**Background**

Integrators who fit cameras, lasers and small antennas to test rigs, vehicles and laboratory benches need to aim them by remote control. We are a specialist maker selling through dealers, and we want a compact two-axis pan-tilt unit for them. We expect to make 600 a year. We have a general machine shop with sheet-metal work, gear cutting and assembly. Regular suppliers cover castings, mouldings, heat treatment, finishing, electronics and standard parts.

**Goals**

- Carry 4.08 kg with its centre of mass up to 30 mm above the mounting face.
- Pan 159° each way as standard, and 180° each way in an extended mode.
- Tilt 31° up and 47° down as standard, and 80° down in the extended mode.
- Turn at 60°/s on both axes, in steps no coarser than 0.005°.
- Keep its aim under load when the power is off.
- Find its reference by itself after a power cut.

**Constraints**

- Size at rest, cables apart: at most 125 mm deep, 90 mm wide and 155 mm high.
- Mass: at most 1.6 kg.
- The electronics stand in a separate controller, fed with 30 V DC and drawing 13 W at most. Everything connects through one detachable plug on the fixed part.
- The payload fastens by one 1/4-20 UNC camera thread.
- Customers' brackets hold the unit by two 1/4-20 UNC screws 38.1 mm apart, either from below or from the front. The pan axis stands upright.
- Use is indoors or inside a protective enclosure, with dust but no rain.
- Dealers must be able to change a motor or a sensor with hand tools.
- Works cost: at most 650 euros, with little money tied up in tooling.

The designer's answer:

## What 4 kg above a tilting plate asks

The payload weighs 4.08 × 9.81 = 40 N. The plate's top lies 40 mm above the tilt axis and the mass up to 30 mm higher, so tilt needs 40 N × 70 mm = 2.8 N m. Upright, pan only has to accelerate the load and overcome friction.

Holding without power rules out any drive that the load can turn back, unless it has a brake.

## Reduction that locks, in a 155 mm height

| Choice | Taken | Alternative, and why it loses |
|---|---|---|
| Reduction | One 70:1 worm stage per axis, motors lying flat | Two belt stages of 8.4:1: with 12-tooth pulleys at 2 mm pitch, the large ones are 64 mm across, and each axis needs a brake |
| Pan motor | Beside the pan wheel | Upright under the head with even a 30 mm gearhead: 77 mm replaces a 45.5 mm base, and 137 mm grows to 169 mm |
| Position | Stepper, counted from one optical switch per axis | Encoders on both axes: more cost and more wires |
| Wiring across pan | Free cable loop | Slip ring: dearer, and 360° of travel doesn't need it |
| Housings | Milled from bar | Die castings: tools for 600 a year, and the seats, slots and threads still need machining on most faces |

The cost aim settles the last three rows. It also puts the worm directly on the motor shaft, with no bearings of its own.

The result is two gearboxes, one on the other, both with motors to the rear. A yoke of two arms and a plate straddles the upper one.

## Motor and worm

At 60°/s the motor turns at 60 / 360 × 60 × 70 = 700 rpm. A 1.8° stepper in eighth steps gives 1.8 / 8 / 70 = 0.0032°.

The wheel has 70 teeth of module 0.5 and the worm a 10.5 mm pitch diameter, so the centres are 22.75 mm apart. The lead angle is atan(0.5 / 10.5) = 2.7°. With a running friction of 0.067 the friction angle is atan(0.067 / cos 20°) = 4.1°, so the worm locks.

| Per axis | Available | Needed at tilt |
|---|---|---|
| Running | 0.13 N m × 70 × 40% = 3.6 N m | 2.8 N m |
| From rest | 0.31 N m × 70 × 27% = 5.86 N m, taken as a peak of 5.8 N m | 2.8 N m |

At 3.6 N m the wheel pushes the worm with 3.6 / 0.0175 = 206 N, and apart from it with 75 N. The motor shaft then bends with (75 × 23 + 206 × 5.25) / 25 = 112 MPa, or 115 MPa with the worm's sideways force. I choose a 6.35 mm shaft, since a 5 mm one would see twice as much. The motor is ordered with fixed bearings for the thrust.

Tooth pressure is the tightest number. I estimate 265 MPa with the mass at the plate, 350 MPa with it 30 mm higher and 395 MPa at rated torque, against 425 MPa for the bronze. Each wheel is therefore hobbed thick and lapped with its own worm, and the two stay a pair.

## Shafts, bearings and play

Each shaft steps from 8 to 6 mm, and the wheel stands against the shoulder. At 5.8 N m the 6 mm section sees 137 MPa in torsion. A cross hole raises that about fourfold, so the shafts are hardened. The wheel's 2.5 mm pin shears at 4.38 kN × 3 mm = 13 N m.

At stall the wheel loads its shaft with 352 N.

- **Pan:** the bearings are 42.5 mm apart. Each takes up to 179 N from the wheel's load, 2.8 N m / 42.5 mm = 66 N from the overhung payload, and 24 N because the teeth also push the wheel along its axis with 59 N. That makes 269 N, against static ratings of 590 N above and 430 N at the foot.
- **Tilt:** the smaller bearing takes about 230 N against 295 N.

A disc spring on each main bearing takes up the play with an estimated 115 N, which tolerances will shift from unit to unit. On the tilt axis the end screw's washer seats on the shaft, so the spring's height sets the preload and the screw's torque doesn't.

## Stopping after more than a full turn

Pan needs 360° in all. A fixed 3 mm peg meeting a 3 mm dowel would halt the head at 170°. I let the dowel push a loose dog along a curved slot, which halts it at 183° each way. Two pegs stop the tilt arm at 39° up and 85° down.

A vane on each wheel carries a wide flag at one standard limit and a narrow one at the other. The controller runs 5.5° into a flag: the narrow one has then passed and the wide one hasn't, so it knows which end it has found. Extended travel is counted.

## Materials and processes at 600 a year

| Pieces | Material | Process | What it asks of the shape |
|---|---|---|---|
| Housings, tilt cover, arms, plate, socket box | Aluminium 6061-T6 | Milled, black anodised | Pockets open to one side; 6.2 mm corners in the gearboxes' main pockets |
| Pan cover | Aluminium 5052-H32, 1.5 mm | Laser cut, anodised | Flat |
| Shafts | Stainless steel 420 | Turned, hardened, ground | Undercuts at the shoulders |
| Worms | Steel 16MnCr5 | Turned, threaded, case-hardened, polished | Through bore |
| Wheels | Phosphor bronze | Turned, hobbed, lapped | Stock left on the flanks |
| Vanes, stop dog | Stainless steel 304 | Laser cut; vanes bent | Even thickness |
| Sensor carriers | Aluminium 6061-T6 | Sawn, drilled | Plain block |
| Sensor boards | FR4 | Etched, soldered | Two screw holes |

Motors, bearings, springs, pins, seals, knobs, caps and connectors are bought.

## Wires over a turning head

The 15-way socket sits in a box beside the pan motor. Eight contacts feed the motor phases, six serve the switches and one takes the screen. A 5 mm cable, 300 mm long, loops from the tilt motor to this box.

## Setting the mesh, assembly and service

Each motor's pilot runs in a slot that lets it move 0.4 mm toward the wheel or away. A key reaches its screws through four holes in the front wall, so the mesh is set with the wheel in place. Caps close the holes.

1. Fit the pan motor, bearings, wheel and sensor in the base.
2. Press and pin the pan shaft into the head, pass it down through the base, clip it and pin the wheel.
3. Set the pan mesh, close the cover, and fit the socket box.
4. Fit the tilt motor, bearings, wheel and sensor. Pass the tilt shaft through with its pinned arm, and pin the wheel.
5. Add the clamp arm, set the preload and then the mesh, and close the cover.
6. Screw on the plate, and only then tighten the clamp.

Each sensor comes out through its cover opening. The tilt motor comes off together with the loop.

## Check against the brief

- **Payload:** met by calculation, 2.8 N m against 3.6 N m running, and an estimated 350 MPa on the teeth against 425 MPa. Tooth wear is to be tested.
- **Travel:** met for tilt. Pan is to be tested with the cable loop at both ends. The stops lie 3° beyond extended pan, 8° beyond tilt up and 5° beyond extended tilt down.
- **Speed, 60°/s:** to be tested under load at 700 rpm.
- **Step:** met, 0.0032° against 0.005°. Backlash is a separate matter: the worm is drawn back 0.05 mm from full mesh, which leaves 2 × 0.05 × tan 20° = 0.036 mm at the wheel, or 0.12°, so fine aiming should approach from one side.
- **Holding without power:** met by calculation; to be tested under vibration.
- **Finding the reference:** to be tested.
- **Size:** met, 109.3 × 76.7 × 137.2 mm of the 125 × 90 × 155 mm allowed, over caps, knobs and payload bolt, with the head at home. The cable loop reaches 140 mm from the pan axis, and its sweep is to be tested.
- **Mass:** met, 1.36 kg against 1.6 kg.
- **30 V, 13 W:** to be tested in normal use. Tilting the full load at full speed takes 7.3 W at the motor shaft. The losses of both motors and the drivers must fit in the other 5.7 W, and are still to be worked out. Missed if both axes run at rated torque and full speed, which takes 19 W before losses; the controller must prevent that.
- **One plug:** met.
- **Payload thread:** met. The bolt stands 6.35 mm above the plate once its nut is off; a camera with a shallower thread needs a shorter bolt.
- **Bracket screws:** met, 38.1 mm apart on both faces. The caps stand 1.4 mm proud of the front, so a bracket there needs clearance.
- **Dust:** to be tested. O-rings seal the moving faces, but the covers have no gaskets.
- **Service:** met for motors and sensors. A new motor takes over the old worm, and its mesh must be set again; a new wheel needs a new worm too.
- **Cost:** not costed; the sum has to be drawn up against the 650 euros before release. Worms on the motor shafts, counted steps, the cable loop and bar-milled housings serve it.

Two weak spots remain, both at stall. Tooth pressure would rise to an estimated 395 × √(5.8 / 3.6) = 500 MPa, above the bronze's 425 MPa. And a stall against the upper tilt peg would load the left tilt bearing with an estimated 635 N when empty and 765 N when the full payload leans that way, 1.1 and 1.3 times its static rating. Homing stops 2.5° short of that peg. Both stay open until the controller cuts the current near standstill, so that the wheel gets no more than 3.6 × (425 / 395)² = 4.2 N m. The bearing would then see about 460 N when empty and 590 N with the full payload, which is just its rating.

design.py (build123d, millimetres) builds the pieces and their assembly, and ends with product, the parts list, where each made piece names the folder of its shop programs. Its other words: bodies: what moves as one, the first standing still; joins: how the copies of a body hold; joints: a tree, each at 0 in the pose drawn; flexible: thin and springy; couples: gears, screws, belts and cables; followers: pushed along until they touch; cables: drawn only; order: each copy with the way it comes from, and how far; show: about six seconds of the product at work; stands: false if it is held, hung or bolted down; mounted: what a wall, door or bench holds; pushed: stays until it is moved on; carries: the load of its use; yearly: how many are made in a year; spec: the ratings, loads, sizes and flows of such a product; drives: what moves each axis; tools: tool points with their payload. Part 1 of 2:

FILE: design.py
"""Two-axis pan-tilt unit: two milled worm gearboxes, two stepper motors and a three-piece payload yoke.

x runs from the capped front face to the motors, +y is the cable side (left), and the origin lies on the pan axis.
"""

import math

from build123d import *


# Travel
PAN_POSE = 3
PAN_LIMIT, PAN_EXTENDED = 159, 180  # each way, as standard and in extended mode
TILT_UP, TILT_DOWN, TILT_EXTENDED = 31, 47, 80  # up, down as standard, and down in extended mode

# General
BREAK = 0.3  # broken edges and lead-ins
PITCH = {2: 0.4, 2.5: 0.45, 3: 0.5, 4: 0.7, 5: 0.8, 6.35: 1.27}  # the small screws are metric, and all are set with medium threadlocker
CORE = {2: 1.6, 2.5: 2.05, 3: 2.5, 4: 3.3, 5: 4.2, 6.35: 5.1}  # tap drills
CLEAR = {2: 2.2, 2.5: 2.9, 3: 3.4, 4: 4.5, 5: 5.5, 6.35: 6.6}  # clearance drills
CAP_HEAD = {2: 3.8, 2.5: 4.5, 3: 5.5, 4: 7}  # ISO 4762
KEY = {2: 1.5, 2.5: 2, 3: 2.5, 4: 3}
UNC = 6.35  # 1/4-20 UNC, the camera and tripod thread

# Worm set, single start, 70:1, packed with a synthetic gear grease (PAO with PTFE, NLGI 1, 2 g a gearbox)
MODULE, TEETH, PRESSURE_ANGLE, BACKLASH = 0.5, 70, 20, 0.03
WORM_PITCH_D = 10.5
WHEEL_PITCH_D = MODULE * TEETH
CENTRES = (WHEEL_PITCH_D + WORM_PITCH_D) / 2
LEAD = math.pi * MODULE
LEAD_ANGLE = math.degrees(math.atan(MODULE / WORM_PITCH_D))  # 2.7 degrees: the worm locks itself
WORM_D, WORM_ROOT_D = WORM_PITCH_D + 2 * MODULE, WORM_PITCH_D - 2.5 * MODULE
WORM_GROOVE_TIP = LEAD / 2 + BACKLASH - 2.5 * MODULE * math.tan(math.radians(PRESSURE_ANGLE))
WORM_LENGTH, WORM_END_CHAMFER = 12, 1
WORM_NECK_D, WORM_NECK, WORM_NECK_R = 9, 3, 0.5
WORM_HUB_D, WORM_HUB = 12, 10  # reaches back to the motor's pilot, and stiffens the shaft
WORM_BACK = -WORM_LENGTH / 2 - WORM_NECK - WORM_HUB
WORM_SCREW_Z, GRUB = WORM_BACK + 6.5, 3  # M3 set screws of this length, in worms and knobs
WHEEL_D, WHEEL_FACE = WHEEL_PITCH_D + 2 * MODULE, 5
# The teeth are hobbed thick, and each wheel is lapped with its own worm until that lies in a throat 2.9 long
LAP_STOCK = 0.075  # on each flank; the throat bears a mean of 395 MPa at the rated torque and 265 under the payload, where tin bronze takes 425
THROAT = 2 * math.sqrt((WORM_PITCH_D / 2) ** 2 - (WORM_PITCH_D / 2 - LAP_STOCK / math.tan(math.radians(PRESSURE_ANGLE))) ** 2)
WHEEL_HUB_D, WHEEL_HUB = 13, 7
WHEEL_PILOT_D, WHEEL_PILOT = 10, 1  # centres the vane
WHEEL_TOP = WHEEL_FACE / 2 + WHEEL_PILOT  # stands against the shaft's shoulder
WHEEL_PIN_Z = -(WHEEL_FACE + WHEEL_HUB) / 2
PIN_D, PIN_WALL, WHEEL_PIN_LENGTH, ARM_PIN_LENGTH = 2.5, 0.5, 12, 16  # ISO 8752; they shear at 13 N m in a wheel, and at 17 in the arm and the head

# Output shafts: each is thick from the head or the pinned arm to its wheel, and steps down there
JOURNAL_D, SHAFT_D, FOOT_BORE = 8, 6, 5
SLIDE_FIT, PRESS_FIT, PRESS_LEAD = 0.01, 0.03, 0.8  # g5 in the bearings and the reamed H7 bores; s6 in the head and the pinned arm
UNDERCUT, UNDERCUT_DEPTH = 1, 0.15  # the grinding wheel's run-out at a shoulder
PAN_SHAFT_Z, FOOT_STEP_Z = 0.4, 7
CLIP, CLIP_GROOVE_D, CLIP_GROOVE = 0.6, 4.8, 0.7  # DIN 471
TAPE_D, TAPE, TAPE_RECESS_D, TAPE_RECESS = 19, 0.1, 20, 0.2

# Bearings: their inner rings slide, and the springs hold their flanges home
SEAT_FIT = 0.01  # M7: at its tightest it takes 0.011 of the balls' play, which is 0.013 to 0.02 (MC5)
MAIN_D, MAIN_WIDTH, MAIN_FLANGE_D, MAIN_FLANGE, MAIN_RING_D = 16, 5, 18, 1.1, 10  # F688ZZ, C0 590 N: under the head, and beside the pinned arm with its pegs
FLANGED_D, FLANGED_WIDTH, FLANGE_D, FLANGE, INNER_RING_D = 12, 4, 13.6, 0.8, 8.2  # MF126ZZ, C0 295 N: beside the clamp arm
FOOT_D, FOOT_WIDTH, FOOT_FLANGE_D, FOOT_FLANGE, FOOT_RING_D = 13, 4, 15, 1, 7.4  # F695ZZ, C0 430 N: at the pan shaft's foot
RING_WALL, SHIELD_RECESS, BALL_SHARE, TRACK_PLAY = 0.7, 0.3, 0.6, 0.03  # a ball takes this share of the section
FOOT_Z, FOOT_RECESS_D = 1.6, 15.5
BOSS_D, BOSS = 18.4, 2  # lifts a main bearing out of the key's way to the motor screws
MAIN_SEAT = MAIN_WIDTH - MAIN_FLANGE + 0.1
PASSAGE_D, SMALL_SEAT = MAIN_D - 0.3, 2.9  # drilled from the main seat to the small one; the key's ways cross this alone

# Preload and seals: a disc spring on each main bearing presses with 115 N, and with no more than 165 N when flat
SPRING_D, SPRING_BORE, SPRING = 16, 8.2, 0.4  # DIN 2093 C, 0.9 high when free
SPRING_FITTED = 0.55  # between bearings without play; their end play, and flanges and clip under size, let it rise to about 0.75
SHIM_D, SHIM = 8, 0.4  # bears on the inner ring alone
SEAL_WASHER_D, SEAL_WASHER = 18, 0.1  # the O-ring's running face, which bridges the clamp arm's slit
SEAL_GAP = FLANGE + SHIM
GAP = SEAL_GAP + SEAL_WASHER  # between faces that turn on each other
SEAL_BORE, SEAL_CORD = 14, 1.5  # at the clamp arm; greased, and squeezed 25% once the preload has taken up the play
BOSS_SEAL_BORE, BOSS_SEAL_CORD = 19.1, 1.6  # BS 4518, round the bosses; greased, and squeezed 13% by then
RECESS_D, RECESS = BOSS_D + 0.4, BOSS + MAIN_FLANGE + SPRING_FITTED - GAP  # for boss, bearing and spring, in the head and the pinned arm

# Both gearboxes
DEPTH = 43.2
REAR = DEPTH / 2
POCKET_X, POCKET_SIDE, POCKET_R = 16.5, 15.6, 6.2  # from the wheel's centre to the walls
WHEEL_SLOT_X, WHEEL_SLOT_WIDTH, WHEEL_SLOT_PAST = 18.8, 16, 10.2  # the wheel slides in along it
ACCESS_D, MOTOR_WALL = 6.35, 4  # the key's way to the motor screws
MOTOR_SLIDE = 0.4  # each way, toward the wheel and from it, to set the backlash
MOTOR_HOLE_D = 3 + 2 * MOTOR_SLIDE
PILOT_SLOT_WIDTH, PILOT_RECESS, WORM_HOLE_D = 22.05, 2.3, 13.5  # the slot guides the motor's pilot, and keeps the worm in the throat
PILOT_SLOT_LENGTH = PILOT_SLOT_WIDTH + 2 * MOTOR_SLIDE
WIRE_HOLE_D, SLEEVE_BORE, SLEEVE_LENGTH, SLEEVE_GRIP = 6, 4.2, 5, 0.2  # the sensor's plug passes the hole, and a slit sleeve follows it
CAP_D, CAP_RISE, CAP_RIM = 9.8, 1.4, 0.3
CAP_SHANK_D, CAP_SHANK, CAP_RIBS, CAP_RIB, CAP_GRIP = 6, 4.5, 3, 1.2, 0.3
COVER_SCREW_INSET = 2.9
DOWEL_D, DOWEL_LENGTH, DOWEL_LEAD = 3, 12, 0.5  # ISO 8734
DOWEL_SEAT_D = DOWEL_D - 0.02  # S7: a firm press in aluminium
REAM_PAST, DRILL_PAST = 0.3, 1  # a blind reamed hole, beyond what stands in it

# Pan housing and cover
PAN_HEIGHT, PAN_RIGHT, PAN_LEFT = 45.5, -44.4, 22.9
PAN_WORM_Z = 24.5
PAN_FLOOR, PAN_END_WALL = 11, 6.4  # the mounting threads end blind in the floor
MOUNT_PITCH, MOUNT_LEFT, MOUNT_Z, MOUNT_THREAD = 38.1, 13.9, 7, 7  # two 1/4-20 UNC holes in the front
MOUNT_YS = (MOUNT_LEFT, MOUNT_LEFT - MOUNT_PITCH)  # the same pair underneath
PAN_COVER, PAN_COVER_R, PAN_COVER_THREAD = 1.5, 0.5, 5.3
PAN_COVER_SCREWS = [(s * (REAR - COVER_SCREW_INSET), z) for s in (-1, 1) for z in (COVER_SCREW_INSET, PAN_HEIGHT - COVER_SCREW_INSET)]
PAN_WIRE_Y, PAN_WIRE_Z = 10, 34
PAN_STEPS = [(JOURNAL_D, PAN_WORM_Z + WHEEL_TOP), (SHAFT_D, FOOT_STEP_Z), (FOOT_BORE, PAN_SHAFT_Z)]  # of the shaft
PAN_PASSAGE = PAN_HEIGHT + BOSS - FOOT_Z - FOOT_FLANGE - SMALL_SEAT

# Pan stop: a dowel under the head pushes a dog along a slot in the base, and is halted at 183 degrees either way
STOP_R, STOP_PROUD, STOP_GROOVE_WIDTH, STOP_GROOVE = 17.5, 2.6, 5, 1.7
DOG, DOG_WIDTH, DOG_ARC = 4, 4, 24
DOG_SLOT, DOG_SLOT_WIDTH, DOG_SLOT_ARC = 1.5, 4.3, 76
DOG_TRAVEL = (DOG_SLOT_ARC - DOG_ARC) / 2 + math.degrees((DOG_SLOT_WIDTH - DOG_WIDTH) / 2 / STOP_R)

# Tilt housing and cover; heights from the housing's underside
HEAD_Z = PAN_HEIGHT + GAP
TILT_WIDTH, TILT_HEIGHT, TILT_AXIS = 42.8, 58, 44.2
TILT_SIDE = TILT_WIDTH / 2
TILT_Z = HEAD_Z + TILT_AXIS
TILT_WORM = TILT_AXIS - CENTRES
TILT_FLOOR = 14
TILT_PASSAGE = TILT_WIDTH + BOSS - SMALL_SEAT
SHAFT_SOCKET, SOCKET_REAMED, VENT_D = 12.5, 12, 3  # the pan shaft is pressed in to the socket's floor, and pinned from the left
HEAD_PIN_Z, PUNCH_D, PIN_ROOM = (RECESS + SHAFT_SOCKET) / 2, 3.4, ARM_PIN_LENGTH + 1
PEGS, PEG_PROUD = [(19.1, 1), (-19, -12.7)], 3.5  # from the tilt axis: the arm meets them at 39 degrees up and 85 down
COVER_HEIGHT, COVER_R = 8, 6
COVER_SEAT, COVER_NOTCH, COVER_THREAD = 1.7, 6.3, 7.2
COVER_ROOF, COVER_LIP, COVER_LIP_WALL, COVER_PLAY = 1.6, 1, 1.2, 0.25
COVER_SCREWS = [(a * (REAR - COVER_SCREW_INSET), b * (TILT_SIDE - COVER_SCREW_INSET)) for a in (-1, 1) for b in (-1, 1)]

# Yoke; heights from the tilt axis
ARM_WIDTH, ARM, ARM_BELOW, ARM_ABOVE = 25.4, 9.6, 11.7, 33.5
ARM_Y = TILT_SIDE + GAP + ARM / 2
YOKE_SIDE = ARM_Y + ARM / 2
ARM_PIN_Y = ARM_Y + RECESS / 2
TILT_STEPS = [(JOURNAL_D, WHEEL_TOP), (SHAFT_D, -YOKE_SIDE)]  # of the shaft
ARM_SCREW_X, ARM_THREAD = 7, 8
SLIT, CLAMP_Z, CLAMP_HEAD_D, CLAMP_HEAD_DEPTH = 1.2, -7.4, 6, 2.8
PLATE, PLATE_HOLE_D, PLATE_HEAD_D, PLATE_HEAD_DEPTH = 6.35, 3.6, 6.2, 3.2  # loose holes let the arms close on the bearings
PLATE_CORNER_R = 0.6
PLATE_SCREWS = [(a * ARM_SCREW_X, b * ARM_Y) for a in (-1, 1) for b in (-1, 1)]
PRELOAD_THREAD = 8.5  # the washer seats on the shaft's end, so the screw's pull stays out of the bearings
WASHER_D, WASHER_BORE, WASHER = 8, 4.3, 0.5  # ISO 7092
BOLT_AF, BOLT_HEAD, BOLT_LENGTH, NUT_HEIGHT, HEXAGON_POSE = 11.1, 4, 12.7, 4, 37

# Stepper motor, NEMA 17; its flange lies on z = 0 and its leads leave at +y
MOTOR_SIDE, MOTOR_PITCH, MOTOR_THREAD = 42, 31, 4.8
FRONT_BELL, STACK, REAR_BELL = 10.4, 25.5, 11.1
MOTOR_LENGTH = FRONT_BELL + STACK + REAR_BELL
BELL_CORNER, BELL_BLEND, BELL_EDGE_R, STACK_CORNER, STACK_BLEND = 4.2, 3, 1.2, 7.2, 3
BELL_TURNED_D, BELL_BEVEL = 54, 1.3  # the corners are bevelled where they stand over the stack
LAMINATIONS, LAMINATION_EDGE = 40, 0.05  # the sheared edge of each sheet shows on the bare stack
MOTOR_PILOT_D, MOTOR_PILOT = 22, 2
MOTOR_SHAFT_D, MOTOR_SHAFT, REAR_SHAFT, MOTOR_FLAT, MOTOR_FLAT_LENGTH = 6.35, 24, 13, 0.5, 18  # 1/4 in: the worm bends it with 115 MPa at the rated torque
TIE_HEAD_D, TIE_HEAD, TIE_SEAT_D, TIE_SEAT, TIE_LENGTH = 5.6, 2.2, 6.6, 2.4, 39
BELL_ROOM, BELL_WALL, BELL_BOSS_D = 37, 2.4, 22
MOTOR_BEARING_D, MOTOR_BEARING, MOTOR_BEARING_INSET, MOTOR_RING_D = 19.05, 7.14, 1.5, 10  # R4A, C0 890 N, fixed both ways for the worm's thrust
ROTOR_D, ROTOR_TEETH, ROTOR_MAGNET, AIR_GAP = 22, 50, 2, 0.15
POLES, POLE_WIDTH, SHOE_WIDTH, SHOE_DEPTH, SLOT_ROOM = 8, 3.4, 7.4, 1.2, 36
COIL_R, COIL_DEPTH, COIL_BUILD = 15.2, 5, 2.4
EXIT_Z, EXIT_HOLE_D, EXIT_COLLAR_D, EXIT_COLLAR = -5.2, 7, 9.4, 2.5
PASS_X, PASS_Y = 8.6, 12.3  # the tilt switch's wires pass through the flange here
MOTOR_SCREWS = [(a * MOTOR_PITCH / 2, b * MOTOR_PITCH / 2) for a in (-1, 1) for b in (-1, 1)]

# Knobs
KNOB_GAP, KNOB_LENGTH, SKIRT_D, SKIRT = 1.5, 16.2, 23, 1.3
KNOB_ROOT_D, KNOB_END_D, KNOB_RIM, FLUTES, FLUTE = 13.4, 12.2, 2, 32, 0.55
INLAY_D, INLAY, KNOB_SCREW_Z = 10.2, 0.4, 6.8
POINTER_ANGLE, POINTER_R, POINTER_WIDTH, POINTER_LENGTH, POINTER_DEPTH = 82, 9, 1.4, 3.6, 0.2  # engraved in the skirt; its angle counts from the set screw
PAN_KNOB_POSE, TILT_KNOB_POSE = 74, 60

# Limit sensing
VANE, VANE_RING_D, VANE_PLAY, VANE_R, VANE_HEIGHT, VANE_BEND_R, VANE_SCREW_R = 0.5, 24, 0.2, 15.5, 5.8, 0.5, 8.5
# A flag begins at each standard limit. The controller runs 5.5 degrees into it: the narrow one (3.7) has then passed, and the wide one has not.
# Tilt backs down out of any flag and homes upward, to the wide one, which ends the search 2.5 degrees short of the peg. Extended travel is counted.
WIDE_FLAG, NARROW_FLAG = 3, 1
WIDE_ANGLE, NARROW_ANGLE = (math.degrees(math.asin(width / 2 / VANE_R)) for width in (WIDE_FLAG, NARROW_FLAG))
PAN_FLAGS = [(PAN_LIMIT + WIDE_ANGLE, WIDE_FLAG), (-PAN_LIMIT - NARROW_ANGLE, NARROW_FLAG)]
TILT_FLAGS = [(TILT_DOWN + NARROW_ANGLE, NARROW_FLAG), (-TILT_UP - WIDE_ANGLE, WIDE_FLAG)]
# The board hangs on a carrier that is screwed down from the gearbox's open side; places are from the wheel's centre
CARRIER_LENGTH, CARRIER_HEIGHT, CARRIER_DEPTH, CARRIER_THREAD = 22, 4, 6, 3.2
CARRIER_SEAT, CARRIER_FACE = TILT_HEIGHT - TILT_AXIS, 13.6
CARRIER_SCREW_X, CARRIER_SCREW_OUT, SEAT_THREAD = 4.5, 17.7, 4.8
NICHE_X, NICHE_IN, NICHE_OUT, NICHE_R = 13.5, 9, 19.9, 2.2  # its room, in the pan housing and in the tilt cover
SENSOR_X, SENSOR_R = 8.5, CARRIER_SEAT + CARRIER_HEIGHT / 2  # the board's two screws
BOARD, BOARD_WIDTH, BOARD_BELOW, BOARD_ABOVE, BOARD_R = 1.6, 23, 9.2, 3.9, 1
SWITCH_Y = VANE_R - SENSOR_R
SWITCH_WIDTH, SWITCH_LENGTH, SWITCH_HEIGHT, SWITCH_SLOT, SWITCH_BASE = 4, 8, 6, 2, 1.8
HEADER_X, HEADER_Y, HEADER_WIDTH, HEADER_LENGTH, HEADER_HEIGHT, HEADER_WALL = -7.2, -6.1, 5, 4.3, 2.9, 0.5  # JST SH, 3 ways
HEADER_PITCH, PLUG_IN, PLUG_OUT, PLUG_GRIP = 1, 3, 2, 0.06

# Socket box and socket, D-sub shell size E with 15 contacts
BOX_RIGHT, BOX_LEFT, BOX_HEIGHT, BOX_DEPTH, BOX_R = -0.5, 22.5, 41, 22.4, 2.5
BOX_Z = PAN_HEIGHT / 2
BOX_WALL, BOX_FACE, BOX_ROOM_RIGHT, BOX_ROOM_HEIGHT, BOX_ROOM_R = 2, 3.4, 6.2, 30.5, 3.2
BOX_NOTCH_WIDTH, BOX_NOTCH_DEPTH = 11, 11  # over the pan motor's lead exit
BOX_SCREW_Y, BOX_SCREW_Z, BOX_HEAD_D, BOX_HEAD_DEPTH, BOX_THREAD = 3.6, 16.85, 5, 6.4, 4.8
SOCKET_Y, SOCKET_CUT, SOCKET_CUT_R = 11.9, (11.2, 19.8), 2.2
SOCKET_FLANGE, SOCKET_FLANGE_T, JACK_PITCH = (12.5, 30.8), 0.8, 25
SHELL, SHELL_HEIGHT, SHELL_WALL, SOCKET_BACK, SOCKET_BACK_DEPTH = (7.9, 16.3), 5.8, 0.4, (10.7, 19.2), 4.3
CONTACT_PITCH, CONTACT_ROWS, CONTACT_D, CRIMP_LENGTH = 2.29, 1.98, 1.1, 3
CONTACTS = [(row * CONTACT_ROWS, (k - 2 + (0.25 if row else -0.25)) * CONTACT_PITCH) for row in (-1, 0, 1) for k in range(5)]
JACK_AF, JACK_HEIGHT, JACK_THREAD = 4.75, 5, 5
RELIEF_Z, RELIEF_HOLE_D, RELIEF_FLATS = 8, 10, 9  # the strain relief bushing's panel hole
RELIEF_HEAD_D, RELIEF_HEAD_FLATS, RELIEF_HEAD, RELIEF_TAIL, RELIEF_BARB, RELIEF_PLAY = 13, 11.4, 5.6, 8.4, 0.5, 0.1
CABLE_D, PHASE_WIRE_D, SENSOR_WIRE_D = 5, 0.9, 0.7  # AWG 26 and AWG 30

ON_BASE = (Align.CENTER, Align.CENTER, Align.MIN)
HANGING = (Align.CENTER, Align.CENTER, Align.MAX)
FRONT, BACK, LEFT, RIGHT, UP, DOWN = (-1, 0, 0), (1, 0, 0), (0, 1, 0), (0, -1, 0), (0, 0, 1), (0, 0, -1)


# Features that several pieces share


def facing(at, out):
    """A place on a face, with z pointing out of it."""
    return Location(Plane(origin=at, z_dir=out))


def bore(at, out, d, depth, lead_in=0):
    with Locations(facing(at, out)):
        Cylinder(d / 2, depth, align=HANGING, mode=Mode.SUBTRACT)
        if lead_in:
            Cone(d / 2, d / 2 + lead_in, lead_in, align=HANGING, mode=Mode.SUBTRACT)


def drilled_depth(d, thread):
    """The tap drill runs a pitch and a half past the thread."""
    return thread + math.ceil(15.1 * PITCH[d]) / 10


def tapped(at, out, d, thread):
    bore(at, out, d, thread)
    bore(at, out, CORE[d], drilled_depth(d, thread))


def reamed(at, out, d, seat):
    """A blind reamed hole for a pin that enters by seat."""
    bore(at, out, d, seat + REAM_PAST, BREAK)
    bore(at, out, round(d - 0.2, 1), seat + DRILL_PAST)


def round_stop(arc, width):
    """An arc with round ends, behind the pan axis."""
    with BuildSketch() as outline:
        with BuildLine(mode=Mode.PRIVATE):
            middle = CenterArc((0, 0), STOP_R, -arc / 2, arc)
        SlotArc(middle, width)
    return outline.sketch


def pilot_slot(over):
    with BuildSketch() as slot:
        SlotOverall(PILOT_SLOT_LENGTH + 2 * over, PILOT_SLOT_WIDTH + 2 * over)
    return slot.sketch


def motor_seat(y, z, to_wheel):
    """Pilot slot, worm hole and screw holes in the rear wall, and the key's way to the screws from the front."""
    wall = Plane((REAR, y, z), x_dir=to_wheel, z_dir=FRONT)
    extrude(wall * pilot_slot(0), PILOT_RECESS, mode=Mode.SUBTRACT)
    extrude(wall * pilot_slot(BREAK), BREAK, taper=45, mode=Mode.SUBTRACT)
    bore((REAR, y, z), BACK, WORM_HOLE_D, REAR - POCKET_X + DRILL_PAST)
    for dy, dz in MOTOR_SCREWS:
        bore((REAR, y + dy, z + dz), BACK, MOTOR_HOLE_D, MOTOR_WALL)
        bore((-REAR, y + dy, z + dz), FRONT, ACCESS_D, DEPTH - MOTOR_WALL, BREAK)


def main_seat(at, out, passage):
    """The boss and seat of a main bearing, and the passage from its top to the small seat opposite."""
    with Locations(facing(at, out)):
        Cylinder(BOSS_D / 2, BOSS, align=ON_BASE)
    top = Vector(at) + BOSS * Vector(out)
    bore(top, out, MAIN_D - SEAT_FIT, MAIN_SEAT, BREAK)
    bore(top, out, PASSAGE_D, passage)


def rims(part):
    """The outer edges of a piece's top and bottom faces."""
    return [edge for face in (part.faces().sort_by(Axis.Z)[k] for k in (0, -1)) for edge in face.outer_wire().edges()]


# Made pieces


def make_pan_housing():
    with BuildPart() as housing:
        with Locations((0, PAN_RIGHT, 0)):
            Box(DEPTH, PAN_LEFT - PAN_RIGHT, PAN_HEIGHT, align=(Align.CENTER, Align.MIN, Align.MIN))
        chamfer(housing.edges(), BREAK)
        with BuildSketch(Plane.XZ.offset(-PAN_LEFT)):
            with Locations((0, PAN_FLOOR)):
                RectangleRounded(2 * POCKET_X, PAN_WORM_Z + POCKET_SIDE - PAN_FLOOR, POCKET_R, align=(Align.CENTER, Align.MIN))
        extrude(amount=PAN_LEFT - PAN_RIGHT - PAN_END_WALL, mode=Mode.SUBTRACT)
        with BuildSketch(Plane.XZ.offset(-PAN_LEFT)):
            with Locations((0, PAN_WORM_Z)):
                RectangleRounded(2 * WHEEL_SLOT_X, WHEEL_SLOT_WIDTH, POCKET_R)
        extrude(amount=PAN_LEFT + WHEEL_SLOT_PAST, mode=Mode.SUBTRACT)
        with BuildSketch(Plane.XZ.offset(-PAN_LEFT)):
            with Locations((0, PAN_WORM_Z + NICHE_IN)):
                RectangleRounded(2 * NICHE_X, NICHE_OUT - NICHE_IN, NICHE_R, align=(Align.CENTER, Align.MIN))
        extrude(amount=PAN_LEFT - CARRIER_SEAT, mode=Mode.SUBTRACT)
        motor_seat(-CENTRES, PAN_WORM_Z, LEFT)
        main_seat((0, 0, PAN_HEIGHT), UP, PAN_PASSAGE)
        bore((0, 0, 0), DOWN, TAPE_RECESS_D, TAPE_RECESS)
        bore((0, 0, 0), DOWN, FOOT_RECESS_D, FOOT_Z + FOOT_FLANGE)
        bore((0, 0, FOOT_Z + FOOT_FLANGE), DOWN, FOOT_D - SEAT_FIT, SMALL_SEAT, BREAK)  # in line with the main seat
        for y in MOUNT_YS:
            tapped((-REAR, y, MOUNT_Z), FRONT, UNC, MOUNT_THREAD)
            tapped((0, y, 0), DOWN, UNC, MOUNT_THREAD)
        for x, z in PAN_COVER_SCREWS:
            tapped((x, PAN_LEFT, z), LEFT, 3, PAN_COVER_THREAD)
        for side in (-1, 1):
            tapped((REAR, BOX_SCREW_Y, BOX_Z + side * BOX_SCREW_Z), BACK, 2.5, BOX_THREAD)
            tapped((side * CARRIER_SCREW_X, CARRIER_SEAT, PAN_WORM_Z + CARRIER_SCREW_OUT), LEFT, 2, SEAT_THREAD)
        bore((REAR, PAN_WIRE_Y, PAN_WIRE_Z), BACK, WIRE_HOLE_D, REAR - POCKET_X + POCKET_R, BREAK)
        extrude(Pos(0, 0, PAN_HEIGHT) * round_stop(DOG_SLOT_ARC, DOG_SLOT_WIDTH), DOG_SLOT, dir=DOWN, mode=Mode.SUBTRACT)
    return housing.part


def make_pan_cover():
    with BuildPart() as cover:
        with BuildSketch():
            RectangleRounded(DEPTH, PAN_HEIGHT, PAN_COVER_R)
            with Locations([(x, z - PAN_HEIGHT / 2) for x, z in PAN_COVER_SCREWS]):
                Circle(CLEAR[3] / 2, mode=Mode.SUBTRACT)
        extrude(amount=PAN_COVER)
    return cover.part


def make_stop_dog():
    with BuildPart() as dog:
        extrude(round_stop(DOG_ARC, DOG_WIDTH), DOG, dir=UP)
    return dog.part


def make_tilt_housing():
    with BuildPart() as housing:
        Box(DEPTH, TILT_WIDTH, TILT_HEIGHT, align=ON_BASE)
        chamfer(housing.edges(), BREAK)
        with BuildSketch(Plane.XY.offset(TILT_HEIGHT)):
            RectangleRounded(2 * POCKET_X, 2 * POCKET_SIDE, POCKET_R)
        extrude(amount=TILT_FLOOR - TILT_HEIGHT, mode=Mode.SUBTRACT)
        with BuildSketch(Plane.XY.offset(TILT_HEIGHT)):
            RectangleRounded(2 * WHEEL_SLOT_X, WHEEL_SLOT_WIDTH, POCKET_R)
        extrude(amount=TILT_AXIS - WHEEL_SLOT_PAST - TILT_HEIGHT, mode=Mode.SUBTRACT)
        motor_seat(0, TILT_WORM, UP)
        main_seat((0, TILT_SIDE, TILT_AXIS), LEFT, TILT_PASSAGE)
        bore((0, -TILT_SIDE, TILT_AXIS), RIGHT, FLANGED_D - SEAT_FIT, SMALL_SEAT, BREAK)  # in line with the main seat
        for side in (-1, 1):
            tapped((side * CARRIER_SCREW_X, CARRIER_SCREW_OUT, TILT_HEIGHT), UP, 2, SEAT_THREAD)
        bore((0, 0, 0), DOWN, RECESS_D, RECESS)
        bore((0, 0, RECESS), DOWN, JOURNAL_D, SOCKET_REAMED - RECESS, BREAK)  # H7
        bore((0, 0, 0), DOWN, JOURNAL_D - 0.2, SHAFT_SOCKET)
        bore((0, 0, 0), DOWN, VENT_D, TILT_FLOOR)
        bore((0, TILT_SIDE, HEAD_PIN_Z), LEFT, PUNCH_D, TILT_SIDE - PIN_ROOM / 2, BREAK)
        bore((0, TILT_SIDE, HEAD_PIN_Z), LEFT, PIN_D, TILT_SIDE + PIN_ROOM / 2)
        with BuildSketch():
            Circle(STOP_R + STOP_GROOVE_WIDTH / 2)
            Circle(STOP_R - STOP_GROOVE_WIDTH / 2, mode=Mode.SUBTRACT)
        extrude(amount=STOP_GROOVE, mode=Mode.SUBTRACT)
        reamed((-STOP_R, 0, STOP_GROOVE), DOWN, DOWEL_SEAT_D, DOWEL_LENGTH - STOP_PROUD)
        for x, z in PEGS:
            reamed((x, TILT_SIDE, TILT_AXIS + z), LEFT, DOWEL_SEAT_D, DOWEL_LENGTH - PEG_PROUD)
        for x, y in COVER_SCREWS:
            tapped((x, y, TILT_HEIGHT), UP, 3, COVER_THREAD)
        bore((REAR, PASS_Y, TILT_WORM + PASS_X), BACK, WIRE_HOLE_D, REAR - POCKET_X + POCKET_R, BREAK)
    return housing.part


def make_tilt_cover():
    with BuildPart() as cover:
        Box(DEPTH, TILT_WIDTH, COVER_HEIGHT, align=ON_BASE)
        fillet(cover.edges().filter_by(Axis.Y).group_by(Axis.Z)[-1], COVER_R)
        chamfer(cover.edges().group_by(Axis.Z)[0], BREAK)
        with BuildSketch() as lip:  # locates the cover in the housing
            RectangleRounded(2 * (POCKET_X - COVER_PLAY), 2 * (POCKET_SIDE - COVER_PLAY), POCKET_R - COVER_PLAY)
        extrude(amount=-COVER_LIP)
        chamfer(cover.edges().group_by(Axis.Z)[0], BREAK)
        with BuildSketch(Plane.XY.offset(-COVER_LIP)):
            offset(lip.sketch_local, -COVER_LIP_WALL)
            with Locations((0, NICHE_IN)):
                RectangleRounded(2 * NICHE_X, NICHE_OUT - NICHE_IN, NICHE_R, align=(Align.CENTER, Align.MIN))
        extrude(amount=COVER_LIP + COVER_HEIGHT - COVER_ROOF, mode=Mode.SUBTRACT)
        with BuildSketch(Plane.XY.offset(COVER_SEAT)):
            for x, y in COVER_SCREWS:
                SlotCenterPoint((x + math.copysign(COVER_NOTCH, x), y + math.copysign(COVER_NOTCH, y)), (x, y), COVER_NOTCH)
        extrude(amount=COVER_HEIGHT, mode=Mode.SUBTRACT)
        for x, y in COVER_SCREWS:
            bore((x, y, 0), DOWN, CLEAR[3], COVER_SEAT)
    return cover.part


def arm_blank(d):
    """The arm lies in the xy plane, y up, with the shaft's bore along z."""
    with BuildPart() as arm:
        with Locations((0, -ARM_BELOW, 0)):
            Box(ARM_WIDTH, ARM_BELOW + ARM_ABOVE, ARM, align=(Align.CENTER, Align.MIN, Align.CENTER))
        chamfer(rims(arm), BREAK)
        Hole(d / 2)  # H7
        chamfer(arm.edges().filter_by(GeomType.CIRCLE), BREAK)
        for side in (-1, 1):
            tapped((side * ARM_SCREW_X, ARM_ABOVE, 0), LEFT, 3, ARM_THREAD)
    return arm.part


def make_pinned_arm():
    with BuildPart() as arm:
        add(arm_blank(JOURNAL_D))
        bore((0, 0, ARM / 2), UP, RECESS_D, RECESS)
        bore((0, 0, ARM / 2 - RECESS), UP, JOURNAL_D, RECESS, BREAK)
        bore((-ARM_WIDTH / 2, 0, ARM_Y - ARM_PIN_Y), FRONT, PIN_D, ARM_WIDTH, BREAK)
    return arm.part


def make_clamp_arm():
    with BuildPart() as arm:
        add(arm_blank(SHAFT_D))
        Box(SLIT, ARM_BELOW, ARM, align=(Align.CENTER, Align.MAX, Align.CENTER), mode=Mode.SUBTRACT)
        bore((-ARM_WIDTH / 2, CLAMP_Z, 0), FRONT, CLAMP_HEAD_D, CLAMP_HEAD_DEPTH)
        bore((-ARM_WIDTH / 2, CLAMP_Z, 0), FRONT, CLEAR[3], ARM_WIDTH / 2)
        bore((ARM_WIDTH / 2, CLAMP_Z, 0), BACK, 3, ARM_WIDTH / 2)
    return arm.part


def make_payload_plate():
    with BuildPart() as plate:
        Box(ARM_WIDTH, 2 * YOKE_SIDE, PLATE, align=ON_BASE)
        fillet(plate.edges().filter_by(Axis.Z), PLATE_CORNER_R)
        chamfer(rims(plate), BREAK)
        Hole(CLEAR[UNC] / 2)  # for a 1/4-20 UNC camera bolt
        with Locations([(x, y, PLATE) for x, y in PLATE_SCREWS]):
            CounterBoreHole(PLATE_HOLE_D / 2, PLATE_HEAD_D / 2, PLATE_HEAD_DEPTH)
    return plate.part


def make_socket_box():
    """Its open side lies on z = 0; x is the product's y, and y is up."""
    from_right = (Align.MIN, Align.CENTER)
    with BuildPart() as box:
        with BuildSketch():
            with Locations((BOX_RIGHT, 0)):
                RectangleRounded(BOX_LEFT - BOX_RIGHT, BOX_HEIGHT, BOX_R, align=from_right)
        extrude(amount=BOX_DEPTH)
        chamfer(rims(box), BREAK)
        with BuildSketch():
            with Locations((BOX_ROOM_RIGHT, 0)):
                RectangleRounded(BOX_LEFT - BOX_WALL - BOX_ROOM_RIGHT, BOX_ROOM_HEIGHT, BOX_ROOM_R, align=from_right)
        extrude(amount=BOX_DEPTH - BOX_FACE, mode=Mode.SUBTRACT)
        with BuildSketch():
            with Locations((BOX_RIGHT, PAN_WORM_Z - BOX_Z)):
                Rectangle(SOCKET_Y - BOX_RIGHT, BOX_NOTCH_WIDTH, align=from_right)
        extrude(amount=BOX_NOTCH_DEPTH, mode=Mode.SUBTRACT)
        with BuildSketch(Plane.XY.offset(BOX_DEPTH)):
            with Locations((SOCKET_Y, 0)):
                RectangleRounded(*SOCKET_CUT, SOCKET_CUT_R)  # panel cut-out for D-sub shell size E
        extrude(amount=-BOX_FACE, mode=Mode.SUBTRACT)
        for side in (-1, 1):
            bore((SOCKET_Y, side * JACK_PITCH / 2, BOX_DEPTH), UP, 3, BOX_FACE)
            with Locations((BOX_SCREW_Y, side * BOX_SCREW_Z, BOX_DEPTH)):
                CounterBoreHole(CLEAR[2.5] / 2, BOX_HEAD_D / 2, BOX_HEAD_DEPTH)
        with BuildSketch(Plane.YZ.offset(BOX_LEFT)):
            with Locations((0, RELIEF_Z)):
                Circle(RELIEF_HOLE_D / 2)
                Rectangle(RELIEF_HOLE_D, RELIEF_FLATS, mode=Mode.INTERSECT)
        extrude(amount=-BOX_WALL, mode=Mode.SUBTRACT)
    return box.part


def shaft_blank(end, pressed_from, steps):
    """From the pressed end downward; each step is (the bore that it slides in, the height at which it ends)."""
    with BuildPart() as shaft:
        with Locations((0, 0, end)):
            Cylinder((JOURNAL_D + PRESS_FIT) / 2, end - pressed_from, align=HANGING)
        chamfer(shaft.edges().group_by(Axis.Z)[-1], PRESS_LEAD)
        top = pressed_from
        for d, bottom in steps:
            undercut = UNDERCUT if d < JOURNAL_D else 0
            with Locations((0, 0, bottom)):
                Cylinder(d / 2 - UNDERCUT_DEPTH, top - bottom, align=ON_BASE)
                Cylinder((d - SLIDE_FIT) / 2, top - bottom - undercut, align=ON_BASE)
            chamfer(shaft.edges().group_by(Axis.Z)[0], BREAK)
            top = bottom
    return shaft.part


def make_pan_shaft():
    """Heights as in the product."""
    with BuildPart() as shaft:
        add(shaft_blank(HEAD_Z + SHAFT_SOCKET, HEAD_Z + RECESS, PAN_STEPS))
        with BuildSketch(Plane.XY.offset(FOOT_Z - CLIP)):  # the spring holds the clip on the groove's lower flank
            Circle(FOOT_BORE)
            Circle(CLIP_GROOVE_D / 2, mode=Mode.SUBTRACT)
        extrude(amount=CLIP_GROOVE, mode=Mode.SUBTRACT)
        bore((0, SHAFT_D / 2, PAN_WORM_Z + WHEEL_PIN_Z), LEFT, PIN_D, SHAFT_D, BREAK)
        bore((0, JOURNAL_D / 2 + PRESS_FIT, HEAD_Z + HEAD_PIN_Z), LEFT, PIN_D, 2 * JOURNAL_D, BREAK)
    return shaft.part


def make_tilt_shaft():
    """The wheel's middle lies at z = 0, the pinned arm at +z."""
    with BuildPart() as shaft:
        add(shaft_blank(YOKE_SIDE, YOKE_SIDE - ARM + RECESS, TILT_STEPS))
        bore((0, SHAFT_D / 2, WHEEL_PIN_Z), LEFT, PIN_D, SHAFT_D, BREAK)
        bore((JOURNAL_D / 2 + PRESS_FIT, 0, ARM_PIN_Y), BACK, PIN_D, 2 * JOURNAL_D, BREAK)
        tapped((0, 0, -YOKE_SIDE), DOWN, 4, PRELOAD_THREAD)
    return shaft.part


def make_worm():
    """Right-handed, with the middle of its thread at z = 0 and its hub toward the motor at -z."""
    turns = math.ceil(WORM_LENGTH / 2 / LEAD) + 1
    over = WORM_D / 2 + 0.1
    mouth = WORM_GROOVE_TIP / 2 + (over - WORM_ROOT_D / 2) * math.tan(math.radians(PRESSURE_ANGLE))
    with BuildPart() as groove:
        with BuildSketch(Plane.XZ):
            Polygon((WORM_ROOT_D / 2, -WORM_GROOVE_TIP / 2), (over, -mouth), (over, mouth), (WORM_ROOT_D / 2, WORM_GROOVE_TIP / 2), align=None)
        with BuildLine():
            Helix(LEAD, LEAD, WORM_PITCH_D / 2)
        sweep(is_frenet=True)
    with BuildPart() as worm:
        Cylinder(WORM_D / 2, WORM_LENGTH, rotation=(0, 0, 90))
        chamfer(rims(worm), WORM_END_CHAMFER)
        for turn in range(-turns, turns):
            add(Pos(0, 0, turn * LEAD) * groove.part, mode=Mode.SUBTRACT, clean=False)
        with Locations((0, 0, WORM_BACK)):
            Cylinder(WORM_HUB_D / 2, WORM_HUB, align=ON_BASE)
            Cylinder(WORM_NECK_D / 2, WORM_HUB + WORM_NECK, align=ON_BASE)
        fillet(worm.edges().filter_by(GeomType.CIRCLE).group_by(Axis.Z)[1].sort_by(SortBy.RADIUS)[0], WORM_NECK_R)
        chamfer(worm.edges().group_by(Axis.Z)[0], BREAK)
        bore((0, 0, WORM_BACK), DOWN, MOTOR_SHAFT_D, WORM_LENGTH / 2 - WORM_BACK, BREAK)  # ground H6 for the motor's h6 shaft
        bore((WORM_HUB_D / 2, 0, WORM_SCREW_Z), BACK, 3, WORM_HUB_D / 2)  # two set screws hold the thrust, one of them on the flat
        bore((0, WORM_HUB_D / 2, WORM_SCREW_Z), LEFT, 3, WORM_HUB_D / 2)
    return worm.part


def wheel_section(z):
    """Involute teeth at z from the wheel's middle, where the first one stands on +x. They thicken as the worm curves away from them."""
    sag = WORM_PITCH_D / 2 - math.sqrt((WORM_PITCH_D / 2) ** 2 - z**2)
    thickness = LEAD / 2 - BACKLASH + 2 * min(sag * math.tan(math.radians(PRESSURE_ANGLE)), LAP_STOCK)
    twist = 2 * z * math.tan(math.radians(LEAD_ANGLE)) / WHEEL_PITCH_D
    pitch_r, base_r = WHEEL_PITCH_D / 2, WHEEL_PITCH_D / 2 * math.cos(math.radians(PRESSURE_ANGLE))
    radii = (pitch_r - 1.25 * MODULE, pitch_r, WHEEL_D / 2)

    def involute(r):
        angle = math.acos(base_r / r)
        return math.tan(angle) - angle

    def flank(tooth, side):
        angles = [twist + 2 * math.pi * tooth / TEETH + side * (thickness / WHEEL_PITCH_D + involute(pitch_r) - involute(r)) for r in radii]
        return [(r * math.cos(a), r * math.sin(a)) for r, a in zip(radii, angles)]

    rising, falling = flank(0, -1), flank(0, 1)
    with BuildLine(mode=Mode.PRIVATE) as first:
        ThreePointArc(rising)
        Line(rising[-1], falling[-1])
        ThreePointArc(falling)
        Line(falling[0], flank(1, -1)[0])
    with BuildSketch(Plane.XY.offset(z)) as outline:
        make_face([edge.rotate(Axis.Z, 360 * tooth / TEETH) for tooth in range(TEETH) for edge in first.edges()])
    return outline.sketch


def make_worm_wheel():
    """The middle of the teeth lies at z = 0, the hub below and the vane's pilot above."""
    sections = [wheel_section(z) for z in (-WHEEL_FACE / 2, -THROAT / 2, 0, THROAT / 2, WHEEL_FACE / 2)]
    with BuildPart() as wheel:
        loft(sections[1:4])  # the throat
        for land in (sections[:2], sections[3:]):
            loft(land, ruled=True)
        Cylinder(WHEEL_HUB_D / 2, WHEEL_FACE / 2 + WHEEL_HUB, align=HANGING)
        Cylinder(WHEEL_PILOT_D / 2, WHEEL_TOP, align=ON_BASE)
        chamfer(rims(wheel), BREAK)
        bore((0, 0, WHEEL_TOP), UP, SHAFT_D, WHEEL_FACE + WHEEL_PILOT, BREAK)  # H7
        bore((0, 0, -WHEEL_FACE / 2 - WHEEL_HUB), DOWN, SHAFT_D, WHEEL_HUB, BREAK)
        bore((0, WHEEL_HUB_D / 2, WHEEL_PIN_Z), LEFT, PIN_D, WHEEL_HUB_D, BREAK)
        for side in (-1, 1):
            bore((side * VANE_SCREW_R, 0, WHEEL_FACE / 2), UP, 2, WHEEL_FACE)
    return wheel.part


def vane(flags):
    """A ring with flags bent up from it; each flag is (degrees from +y, width)."""
    with BuildSketch(Plane.YZ) as section:
        with BuildLine():
            FilletPolyline((VANE_SCREW_R, VANE / 2), (VANE_R, VANE / 2), (VANE_R, VANE_HEIGHT), radius=VANE_BEND_R + VANE / 2)
        trace(line_width=VANE)
    with BuildPart() as ring:
        Cylinder(VANE_RING_D / 2, VANE, align=ON_BASE)
        for angle, width in flags:
            extrude(Rot(0, 0, angle) * section.sketch, width / 2, both=True)
        Hole((WHEEL_PILOT_D + VANE_PLAY) / 2)
        with PolarLocations(VANE_SCREW_R, 2):
            Hole(CLEAR[2] / 2, VANE)
    return ring.part


def make_pan_vane():
    return vane(PAN_FLAGS)


def make_tilt_vane():
    return vane(TILT_FLAGS)


def make_sensor_board():
    """The origin lies between the screws; +y points away from the shaft."""
    with BuildPart() as board:
        with BuildSketch():
            with Locations((0, -BOARD_BELOW)):
                RectangleRounded(BOARD_WIDTH, BOARD_BELOW + BOARD_ABOVE, BOARD_R, align=(Align.CENTER, Align.MIN))
            with PolarLocations(SENSOR_X, 2):
                Circle(CLEAR[2] / 2, mode=Mode.SUBTRACT)
        extrude(amount=BOARD)
    return board.part


def make_sensor_carrier():
    """The board's face lies on z = 0, and the seat at -y."""
    with BuildPart() as carrier:
        Box(CARRIER_LENGTH, CARRIER_HEIGHT, CARRIER_DEPTH, align=HANGING)
        for side in (-1, 1):
            tapped((side * SENSOR_X, 0, 0), UP, 2, CARRIER_THREAD)
            bore((side * CARRIER_SCREW_X, CARRIER_HEIGHT / 2, CARRIER_FACE - CARRIER_SCREW_OUT), LEFT, CLEAR[2], CARRIER_HEIGHT)
    return carrier.part


# The bought motor


def cut_square(corner, blend, side=MOTOR_SIDE):
    with BuildSketch() as outline:
        Rectangle(side, side)
        chamfer(outline.vertices(), corner)
        fillet(outline.vertices(), blend)
    return outline.sketch


def bell(length, edge_r=0):
    """An end bell with its outer face on z = 0."""
    with BuildPart() as shell:
        extrude(cut_square(BELL_CORNER, BELL_BLEND), -length)
        if edge_r:
            fillet(shell.edges().group_by(Axis.Z)[-1], edge_r)
        with BuildSketch(Plane.XZ):
            Polygon((BELL_TURNED_D / 2 - BELL_BEVEL, -length), (BELL_TURNED_D / 2, -length), (BELL_TURNED_D / 2, BELL_BEVEL - length), align=None)
        revolve(axis=Axis.Z, mode=Mode.SUBTRACT)
        with BuildSketch(Plane.XY.offset(-length)):
            RegularPolygon(BELL_ROOM / 2, POLES, major_radius=False, rotation=180 / POLES)
        extrude(amount=length - BELL_WALL, mode=Mode.SUBTRACT)
        Cylinder(BELL_BOSS_D / 2, MOTOR_BEARING_INSET + MOTOR_BEARING, align=HANGING)
        with Locations((0, 0, -MOTOR_BEARING_INSET)):
            Cylinder(MOTOR_BEARING_D / 2, MOTOR_BEARING, align=HANGING, mode=Mode.SUBTRACT)
    return shell.part


def make_motor_front_bell():
    with BuildPart() as front:
        add(bell(FRONT_BELL))
        Cylinder(MOTOR_PILOT_D / 2, MOTOR_PILOT, align=ON_BASE)
        Hole(MOTOR_RING_D / 2 + 0.5)
        with Locations(MOTOR_SCREWS):
            Hole(3 / 2)
        bore((0, MOTOR_SIDE / 2, EXIT_Z), LEFT, EXIT_HOLE_D, (MOTOR_SIDE - BELL_ROOM) / 2)
        bore((PASS_X, PASS_Y, 0), UP, WIRE_HOLE_D, BELL_WALL)
    return front.part


def make_motor_rear_bell():
    with BuildPart() as rear:
        add(bell(REAR_BELL, BELL_EDGE_R))
        Hole(MOTOR_RING_D / 2 + 0.5)
        with Locations(MOTOR_SCREWS):
            CounterBoreHole(3.2 / 2, TIE_SEAT_D / 2, TIE_SEAT)
    return rear.part


def make_motor_stator():
    bore_r = ROTOR_D / 2 + AIR_GAP
    edges = cut_square(STACK_CORNER, STACK_BLEND, MOTOR_SIDE - 2 * LAMINATION_EDGE), cut_square(STACK_CORNER, STACK_BLEND)
    with BuildSketch() as slots:
        RegularPolygon(SLOT_ROOM / 2, POLES, major_radius=False, rotation=180 / POLES)
        with PolarLocations(bore_r - SHOE_DEPTH, POLES):
            Rectangle(SLOT_ROOM, POLE_WIDTH, align=(Align.MIN, Align.CENTER), mode=Mode.SUBTRACT)
            Rectangle(2 * SHOE_DEPTH, SHOE_WIDTH, align=(Align.MIN, Align.CENTER), mode=Mode.SUBTRACT)
        Circle(bore_r)
        with Locations(MOTOR_SCREWS):
            Circle(3.2 / 2)
    with BuildPart() as stator:
        loft([Pos(0, 0, -k * STACK / LAMINATIONS / 2) * edges[k % 2] for k in range(2 * LAMINATIONS + 1)], ruled=True)  # the sheets as one solid
        extrude(slots.sketch, -STACK, dir=UP, mode=Mode.SUBTRACT)
    return stator.part


def make_motor_winding():
    with BuildPart() as coil:
        with BuildSketch(Plane.YZ.offset(COIL_R)):
            with Locations((0, -STACK / 2)):
                RectangleRounded(POLE_WIDTH + 2 * COIL_BUILD, STACK + 2 * COIL_BUILD, COIL_BUILD)
                Rectangle(POLE_WIDTH, STACK, mode=Mode.SUBTRACT)
        extrude(amount=COIL_DEPTH / 2, both=True)
    with BuildPart() as winding:
        with PolarLocations(0, POLES):
            add(coil.part)
    return winding.part


def make_motor_rotor():
    middle, cup = -FRONT_BELL - STACK / 2, (STACK - ROTOR_MAGNET) / 2
    with BuildPart() as rotor:
        with Locations((0, 0, MOTOR_SHAFT)):
            Cylinder(MOTOR_SHAFT_D / 2, MOTOR_SHAFT + MOTOR_LENGTH + REAR_SHAFT, align=HANGING)
        chamfer(rims(rotor), BREAK)
        with Locations((MOTOR_SHAFT_D - MOTOR_FLAT, 0, MOTOR_SHAFT)):
            Box(MOTOR_SHAFT_D, MOTOR_SHAFT_D, MOTOR_FLAT_LENGTH, align=HANGING, mode=Mode.SUBTRACT)
        with Locations((0, 0, -MOTOR_LENGTH / 2)):
            Cylinder(MOTOR_RING_D / 2, MOTOR_LENGTH - 2 * MOTOR_BEARING_INSET)  # inner rings and their shoulders
        with Locations((0, 0, middle)):
            Cylinder(ROTOR_D / 2 - 1, ROTOR_MAGNET)
        for side in (-1, 1):  # two toothed cups, half a tooth apart
            with BuildSketch(Plane.XY.offset(middle + side * ROTOR_MAGNET / 2)):
                Circle(ROTOR_D / 2)
                with PolarLocations(ROTOR_D / 2, ROTOR_TEETH, start_angle=side * 90 / ROTOR_TEETH):
                    Circle(math.pi * ROTOR_D / ROTOR_TEETH / 4, mode=Mode.SUBTRACT)
            extrude(amount=side * cup)
    return rotor.part


def make_motor_bearing():
    return shielded_ring(MOTOR_BEARING_D, MOTOR_BEARING, MOTOR_RING_D)


def make_motor_tie_screw():
    with BuildPart() as screw:
        Cylinder(TIE_HEAD_D / 2, TIE_HEAD, align=ON_BASE)
        fillet(screw.edges().sort_by(Axis.Z)[-1], TIE_HEAD / 2)
        Cylinder(3 / 2, TIE_LENGTH, align=HANGING)
        with Locations((0, 0, TIE_HEAD)), PolarLocations(0, 2, start_angle=20, angular_range=180):
            Box(0.55 * TIE_HEAD_D, 0.12 * TIE_HEAD_D, 0.7 * TIE_HEAD, align=HANGING, mode=Mode.SUBTRACT)
    return screw.part

def make_motor_bushing():
    with BuildPart() as bushing:
        Cylinder(EXIT_COLLAR_D / 2, EXIT_COLLAR, align=ON_BASE)
        fillet(bushing.edges().sort_by(Axis.Z)[-1], EXIT_COLLAR / 4)
        Cylinder(EXIT_HOLE_D / 2, (MOTOR_SIDE - BELL_ROOM) / 2, align=HANGING)
        Hole(CABLE_D / 2)
    return bushing.part


# Other bought parts


def make_knob():
    """The skirt lies on z = 0; the set screw comes from +x."""
    taper = math.degrees(math.atan((KNOB_ROOT_D - KNOB_END_D) / 2 / (KNOB_LENGTH - SKIRT)))
    with BuildPart() as knob:
        with Locations((0, 0, SKIRT)):
            Cone(KNOB_ROOT_D / 2, KNOB_END_D / 2, KNOB_LENGTH - SKIRT, align=ON_BASE)
            fillet(knob.edges().sort_by(Axis.Z)[-1], 2 * BREAK)
            with PolarLocations(KNOB_ROOT_D / 2, FLUTES, start_angle=180 / FLUTES), Locations(Rot(0, -taper, 0)):
                Box(FLUTE, FLUTE, KNOB_LENGTH - SKIRT - KNOB_RIM, rotation=(0, 0, 45), align=ON_BASE, mode=Mode.SUBTRACT)
        Cylinder(SKIRT_D / 2, SKIRT, align=ON_BASE)
        with BuildSketch(Plane.XY.offset(SKIRT)):
            with PolarLocations(POINTER_R, 1, POINTER_ANGLE):
                Polygon((-POINTER_LENGTH / 2, -POINTER_WIDTH / 2), (POINTER_LENGTH / 2, 0), (-POINTER_LENGTH / 2, POINTER_WIDTH / 2), align=None)
        extrude(amount=-POINTER_DEPTH, mode=Mode.SUBTRACT)
        bore((0, 0, 0), DOWN, MOTOR_SHAFT_D, REAR_SHAFT - KNOB_GAP, BREAK)
        bore((0, 0, KNOB_LENGTH), UP, INLAY_D, INLAY)
        bore((KNOB_ROOT_D / 2, 0, KNOB_SCREW_Z), BACK, 3, KNOB_ROOT_D / 2)
    return knob.part


def make_knob_inlay():
    with BuildPart() as inlay:
        Cylinder(INLAY_D / 2, INLAY, align=HANGING)
    return inlay.part


def shielded_ring(d, width, inner_d):
    """A bearing's outer ring with its shields, standing on z = 0."""
    with BuildPart() as ring:
        Cylinder(d / 2, width, align=ON_BASE)
        Hole(inner_d / 2 + 0.1)
        bore((0, 0, 0), DOWN, d - 2 * RING_WALL, SHIELD_RECESS)
        bore((0, 0, width), UP, d - 2 * RING_WALL, SHIELD_RECESS)
    return ring.part


def outer_ring(d, hole, width, inner_d, flange_d, flange):
    """The flange lies at the top."""
    with BuildPart() as ring:
        add(shielded_ring(d, width, inner_d))
        add(Pos(0, 0, width - flange) * washer(flange_d, d, flange))
        with Locations((0, 0, width / 2)):
            Torus((d + hole) / 4, BALL_SHARE * (d - hole) / 4)  # the balls as one solid
    return ring.part


def inner_ring(d, hole, width, inner_d):
    with BuildPart() as ring:
        add(washer(inner_d, hole, width))
        with Locations((0, 0, width / 2)):
            Torus((d + hole) / 4, BALL_SHARE * (d - hole) / 4 + TRACK_PLAY, mode=Mode.SUBTRACT)
    return ring.part


def washer(d, hole, height):
    with BuildPart() as ring:
        Cylinder(d / 2, height, align=ON_BASE)
        Hole(hole / 2)
    return ring.part


def make_main_outer_ring():
    return outer_ring(MAIN_D, JOURNAL_D, MAIN_WIDTH, MAIN_RING_D, MAIN_FLANGE_D, MAIN_FLANGE)


def make_main_inner_ring():
    return inner_ring(MAIN_D, JOURNAL_D, MAIN_WIDTH, MAIN_RING_D)


def make_flanged_outer_ring():
    return outer_ring(FLANGED_D, SHAFT_D, FLANGED_WIDTH, INNER_RING_D, FLANGE_D, FLANGE)


def make_flanged_inner_ring():
    return inner_ring(FLANGED_D, SHAFT_D, FLANGED_WIDTH, INNER_RING_D)


def make_foot_outer_ring():
    return outer_ring(FOOT_D, FOOT_BORE, FOOT_WIDTH, FOOT_RING_D, FOOT_FLANGE_D, FOOT_FLANGE)


def make_foot_inner_ring():
    return inner_ring(FOOT_D, FOOT_BORE, FOOT_WIDTH, FOOT_RING_D)


def make_disc_spring():
    """As fitted, with its inner edge on z = 0."""
    with BuildPart() as disc:
        with BuildSketch(Plane.XZ):
            Polygon((SPRING_BORE / 2, 0), (SPRING_D / 2, SPRING_FITTED - SPRING), (SPRING_D / 2, SPRING_FITTED), (SPRING_BORE / 2, SPRING), align=None)
        revolve(axis=Axis.Z)
    return disc.part


def make_shim():
    return washer(SHIM_D, SHAFT_D + 0.1, SHIM)


def make_seal_washer():
    return washer(SEAL_WASHER_D, SHAFT_D + 0.1, SEAL_WASHER)


def make_preload_washer():
    return washer(WASHER_D, WASHER_BORE, WASHER)


def o_ring(inside, cord):
    with BuildPart() as seal:
        Torus((inside + cord) / 2, cord / 2)
    return seal.part


def make_seal():
    return o_ring(SEAL_BORE, SEAL_CORD)


def make_boss_seal():
    return o_ring(BOSS_SEAL_BORE, BOSS_SEAL_CORD)


def make_circlip():
    inner, band, lug, lug_width, gap, eye = CLIP_GROOVE_D / 2, 1.1, 2.5, 1.7, 0.8, 1
    across = (gap + lug_width) / 2
    with BuildPart() as clip:
        with BuildSketch():
            with Locations((0, 0.2 * band)):
                Circle(inner + 0.8 * band)
            with Locations((-across, -0.6 * inner), (across, -0.6 * inner)):
                Rectangle(lug_width, inner + lug, align=(Align.CENTER, Align.MAX))
            Circle(inner + lug, mode=Mode.INTERSECT)
            Circle(inner, mode=Mode.SUBTRACT)
            Rectangle(gap, inner + 2 * lug, align=(Align.CENTER, Align.MAX), mode=Mode.SUBTRACT)
            down = math.sqrt((inner + lug - eye) ** 2 - across**2)
            with Locations((-across, -down), (across, -down)):
                Circle(eye / 2, mode=Mode.SUBTRACT)
        extrude(amount=CLIP)
    return clip.part


def make_sealing_tape():
    with BuildPart() as tape:
        Cylinder(TAPE_D / 2, TAPE, align=HANGING)
    return tape.part


def spring_pin(length):
    with BuildPart() as pin:
        Cylinder(PIN_D / 2, length)
        chamfer(rims(pin), PIN_WALL / 2)
        Hole(PIN_D / 2 - PIN_WALL)
        Box(0.6 * PIN_WALL, PIN_D, length, align=(Align.CENTER, Align.MAX, Align.CENTER), mode=Mode.SUBTRACT)
    return pin.part


def make_wheel_pin():
    return spring_pin(WHEEL_PIN_LENGTH)


def make_arm_pin():
    return spring_pin(ARM_PIN_LENGTH)


def make_stop_pin():
    with BuildPart() as pin:
        with Locations((0, 0, DOWEL_LEAD)):
            Cylinder(DOWEL_D / 2, DOWEL_LENGTH - DOWEL_LEAD, align=ON_BASE)
        fillet(pin.edges().sort_by(Axis.Z)[-1], 0.08 * DOWEL_D)
        Cone(DOWEL_D / 2 - DOWEL_LEAD * math.tan(math.radians(15)), DOWEL_D / 2, DOWEL_LEAD, align=ON_BASE)
    return pin.part


def make_cap():
    sag = CAP_RISE - CAP_RIM
    with BuildPart() as cap:
        with BuildSketch(Plane.XZ):
            with BuildLine():
                Polyline((0, CAP_RISE), (0, 0), (CAP_D / 2, 0), (CAP_D / 2, CAP_RIM))
                RadiusArc((0, CAP_RISE), (CAP_D / 2, CAP_RIM), (CAP_D**2 / 4 + sag**2) / (2 * sag))
            make_face()
        revolve(axis=Axis.Z)
        Cylinder(CAP_SHANK_D / 2, CAP_SHANK, align=HANGING)
        with Locations([(0, 0, k * CAP_RIB - CAP_SHANK) for k in range(CAP_RIBS)]):
            Cone(CAP_SHANK_D / 2, (ACCESS_D + CAP_GRIP) / 2, CAP_RIB, align=ON_BASE)
        bore((0, 0, -CAP_SHANK), DOWN, ACCESS_D - 2, CAP_SHANK)
    return cap.part


def hexagon(af, z=0):
    with BuildSketch(Plane.XY.offset(z)) as outline:
        RegularPolygon(af / 2, 6, major_radius=False)
    return outline.sketch


def cap_screw(d, length):
    with BuildPart() as screw:
        Cylinder(CAP_HEAD[d] / 2, d, align=ON_BASE)
        Cylinder(d / 2, length, align=HANGING)
        chamfer(rims(screw), 0.1 * d)
        extrude(hexagon(KEY[d], d), -0.55 * d, mode=Mode.SUBTRACT)
    return screw.part


def make_set_screw():
    with BuildPart() as screw:
        Cylinder(3 / 2, GRUB, align=HANGING)
        chamfer(screw.edges().group_by(Axis.Z)[0], 0.36)
        extrude(hexagon(1.5), -0.4 * GRUB, mode=Mode.SUBTRACT)
    return screw.part


def make_short_screw():
    return cap_screw(3, 6)


def make_case_screw():
    return cap_screw(3, 8)


def make_plate_screw():
    return cap_screw(3, 10)


def make_clamp_screw():
    return cap_screw(3, 22)


def make_preload_screw():
    return cap_screw(4, 8)


def make_box_screw():
    return cap_screw(2.5, 20)


def make_small_screw():
    return cap_screw(2, 4)
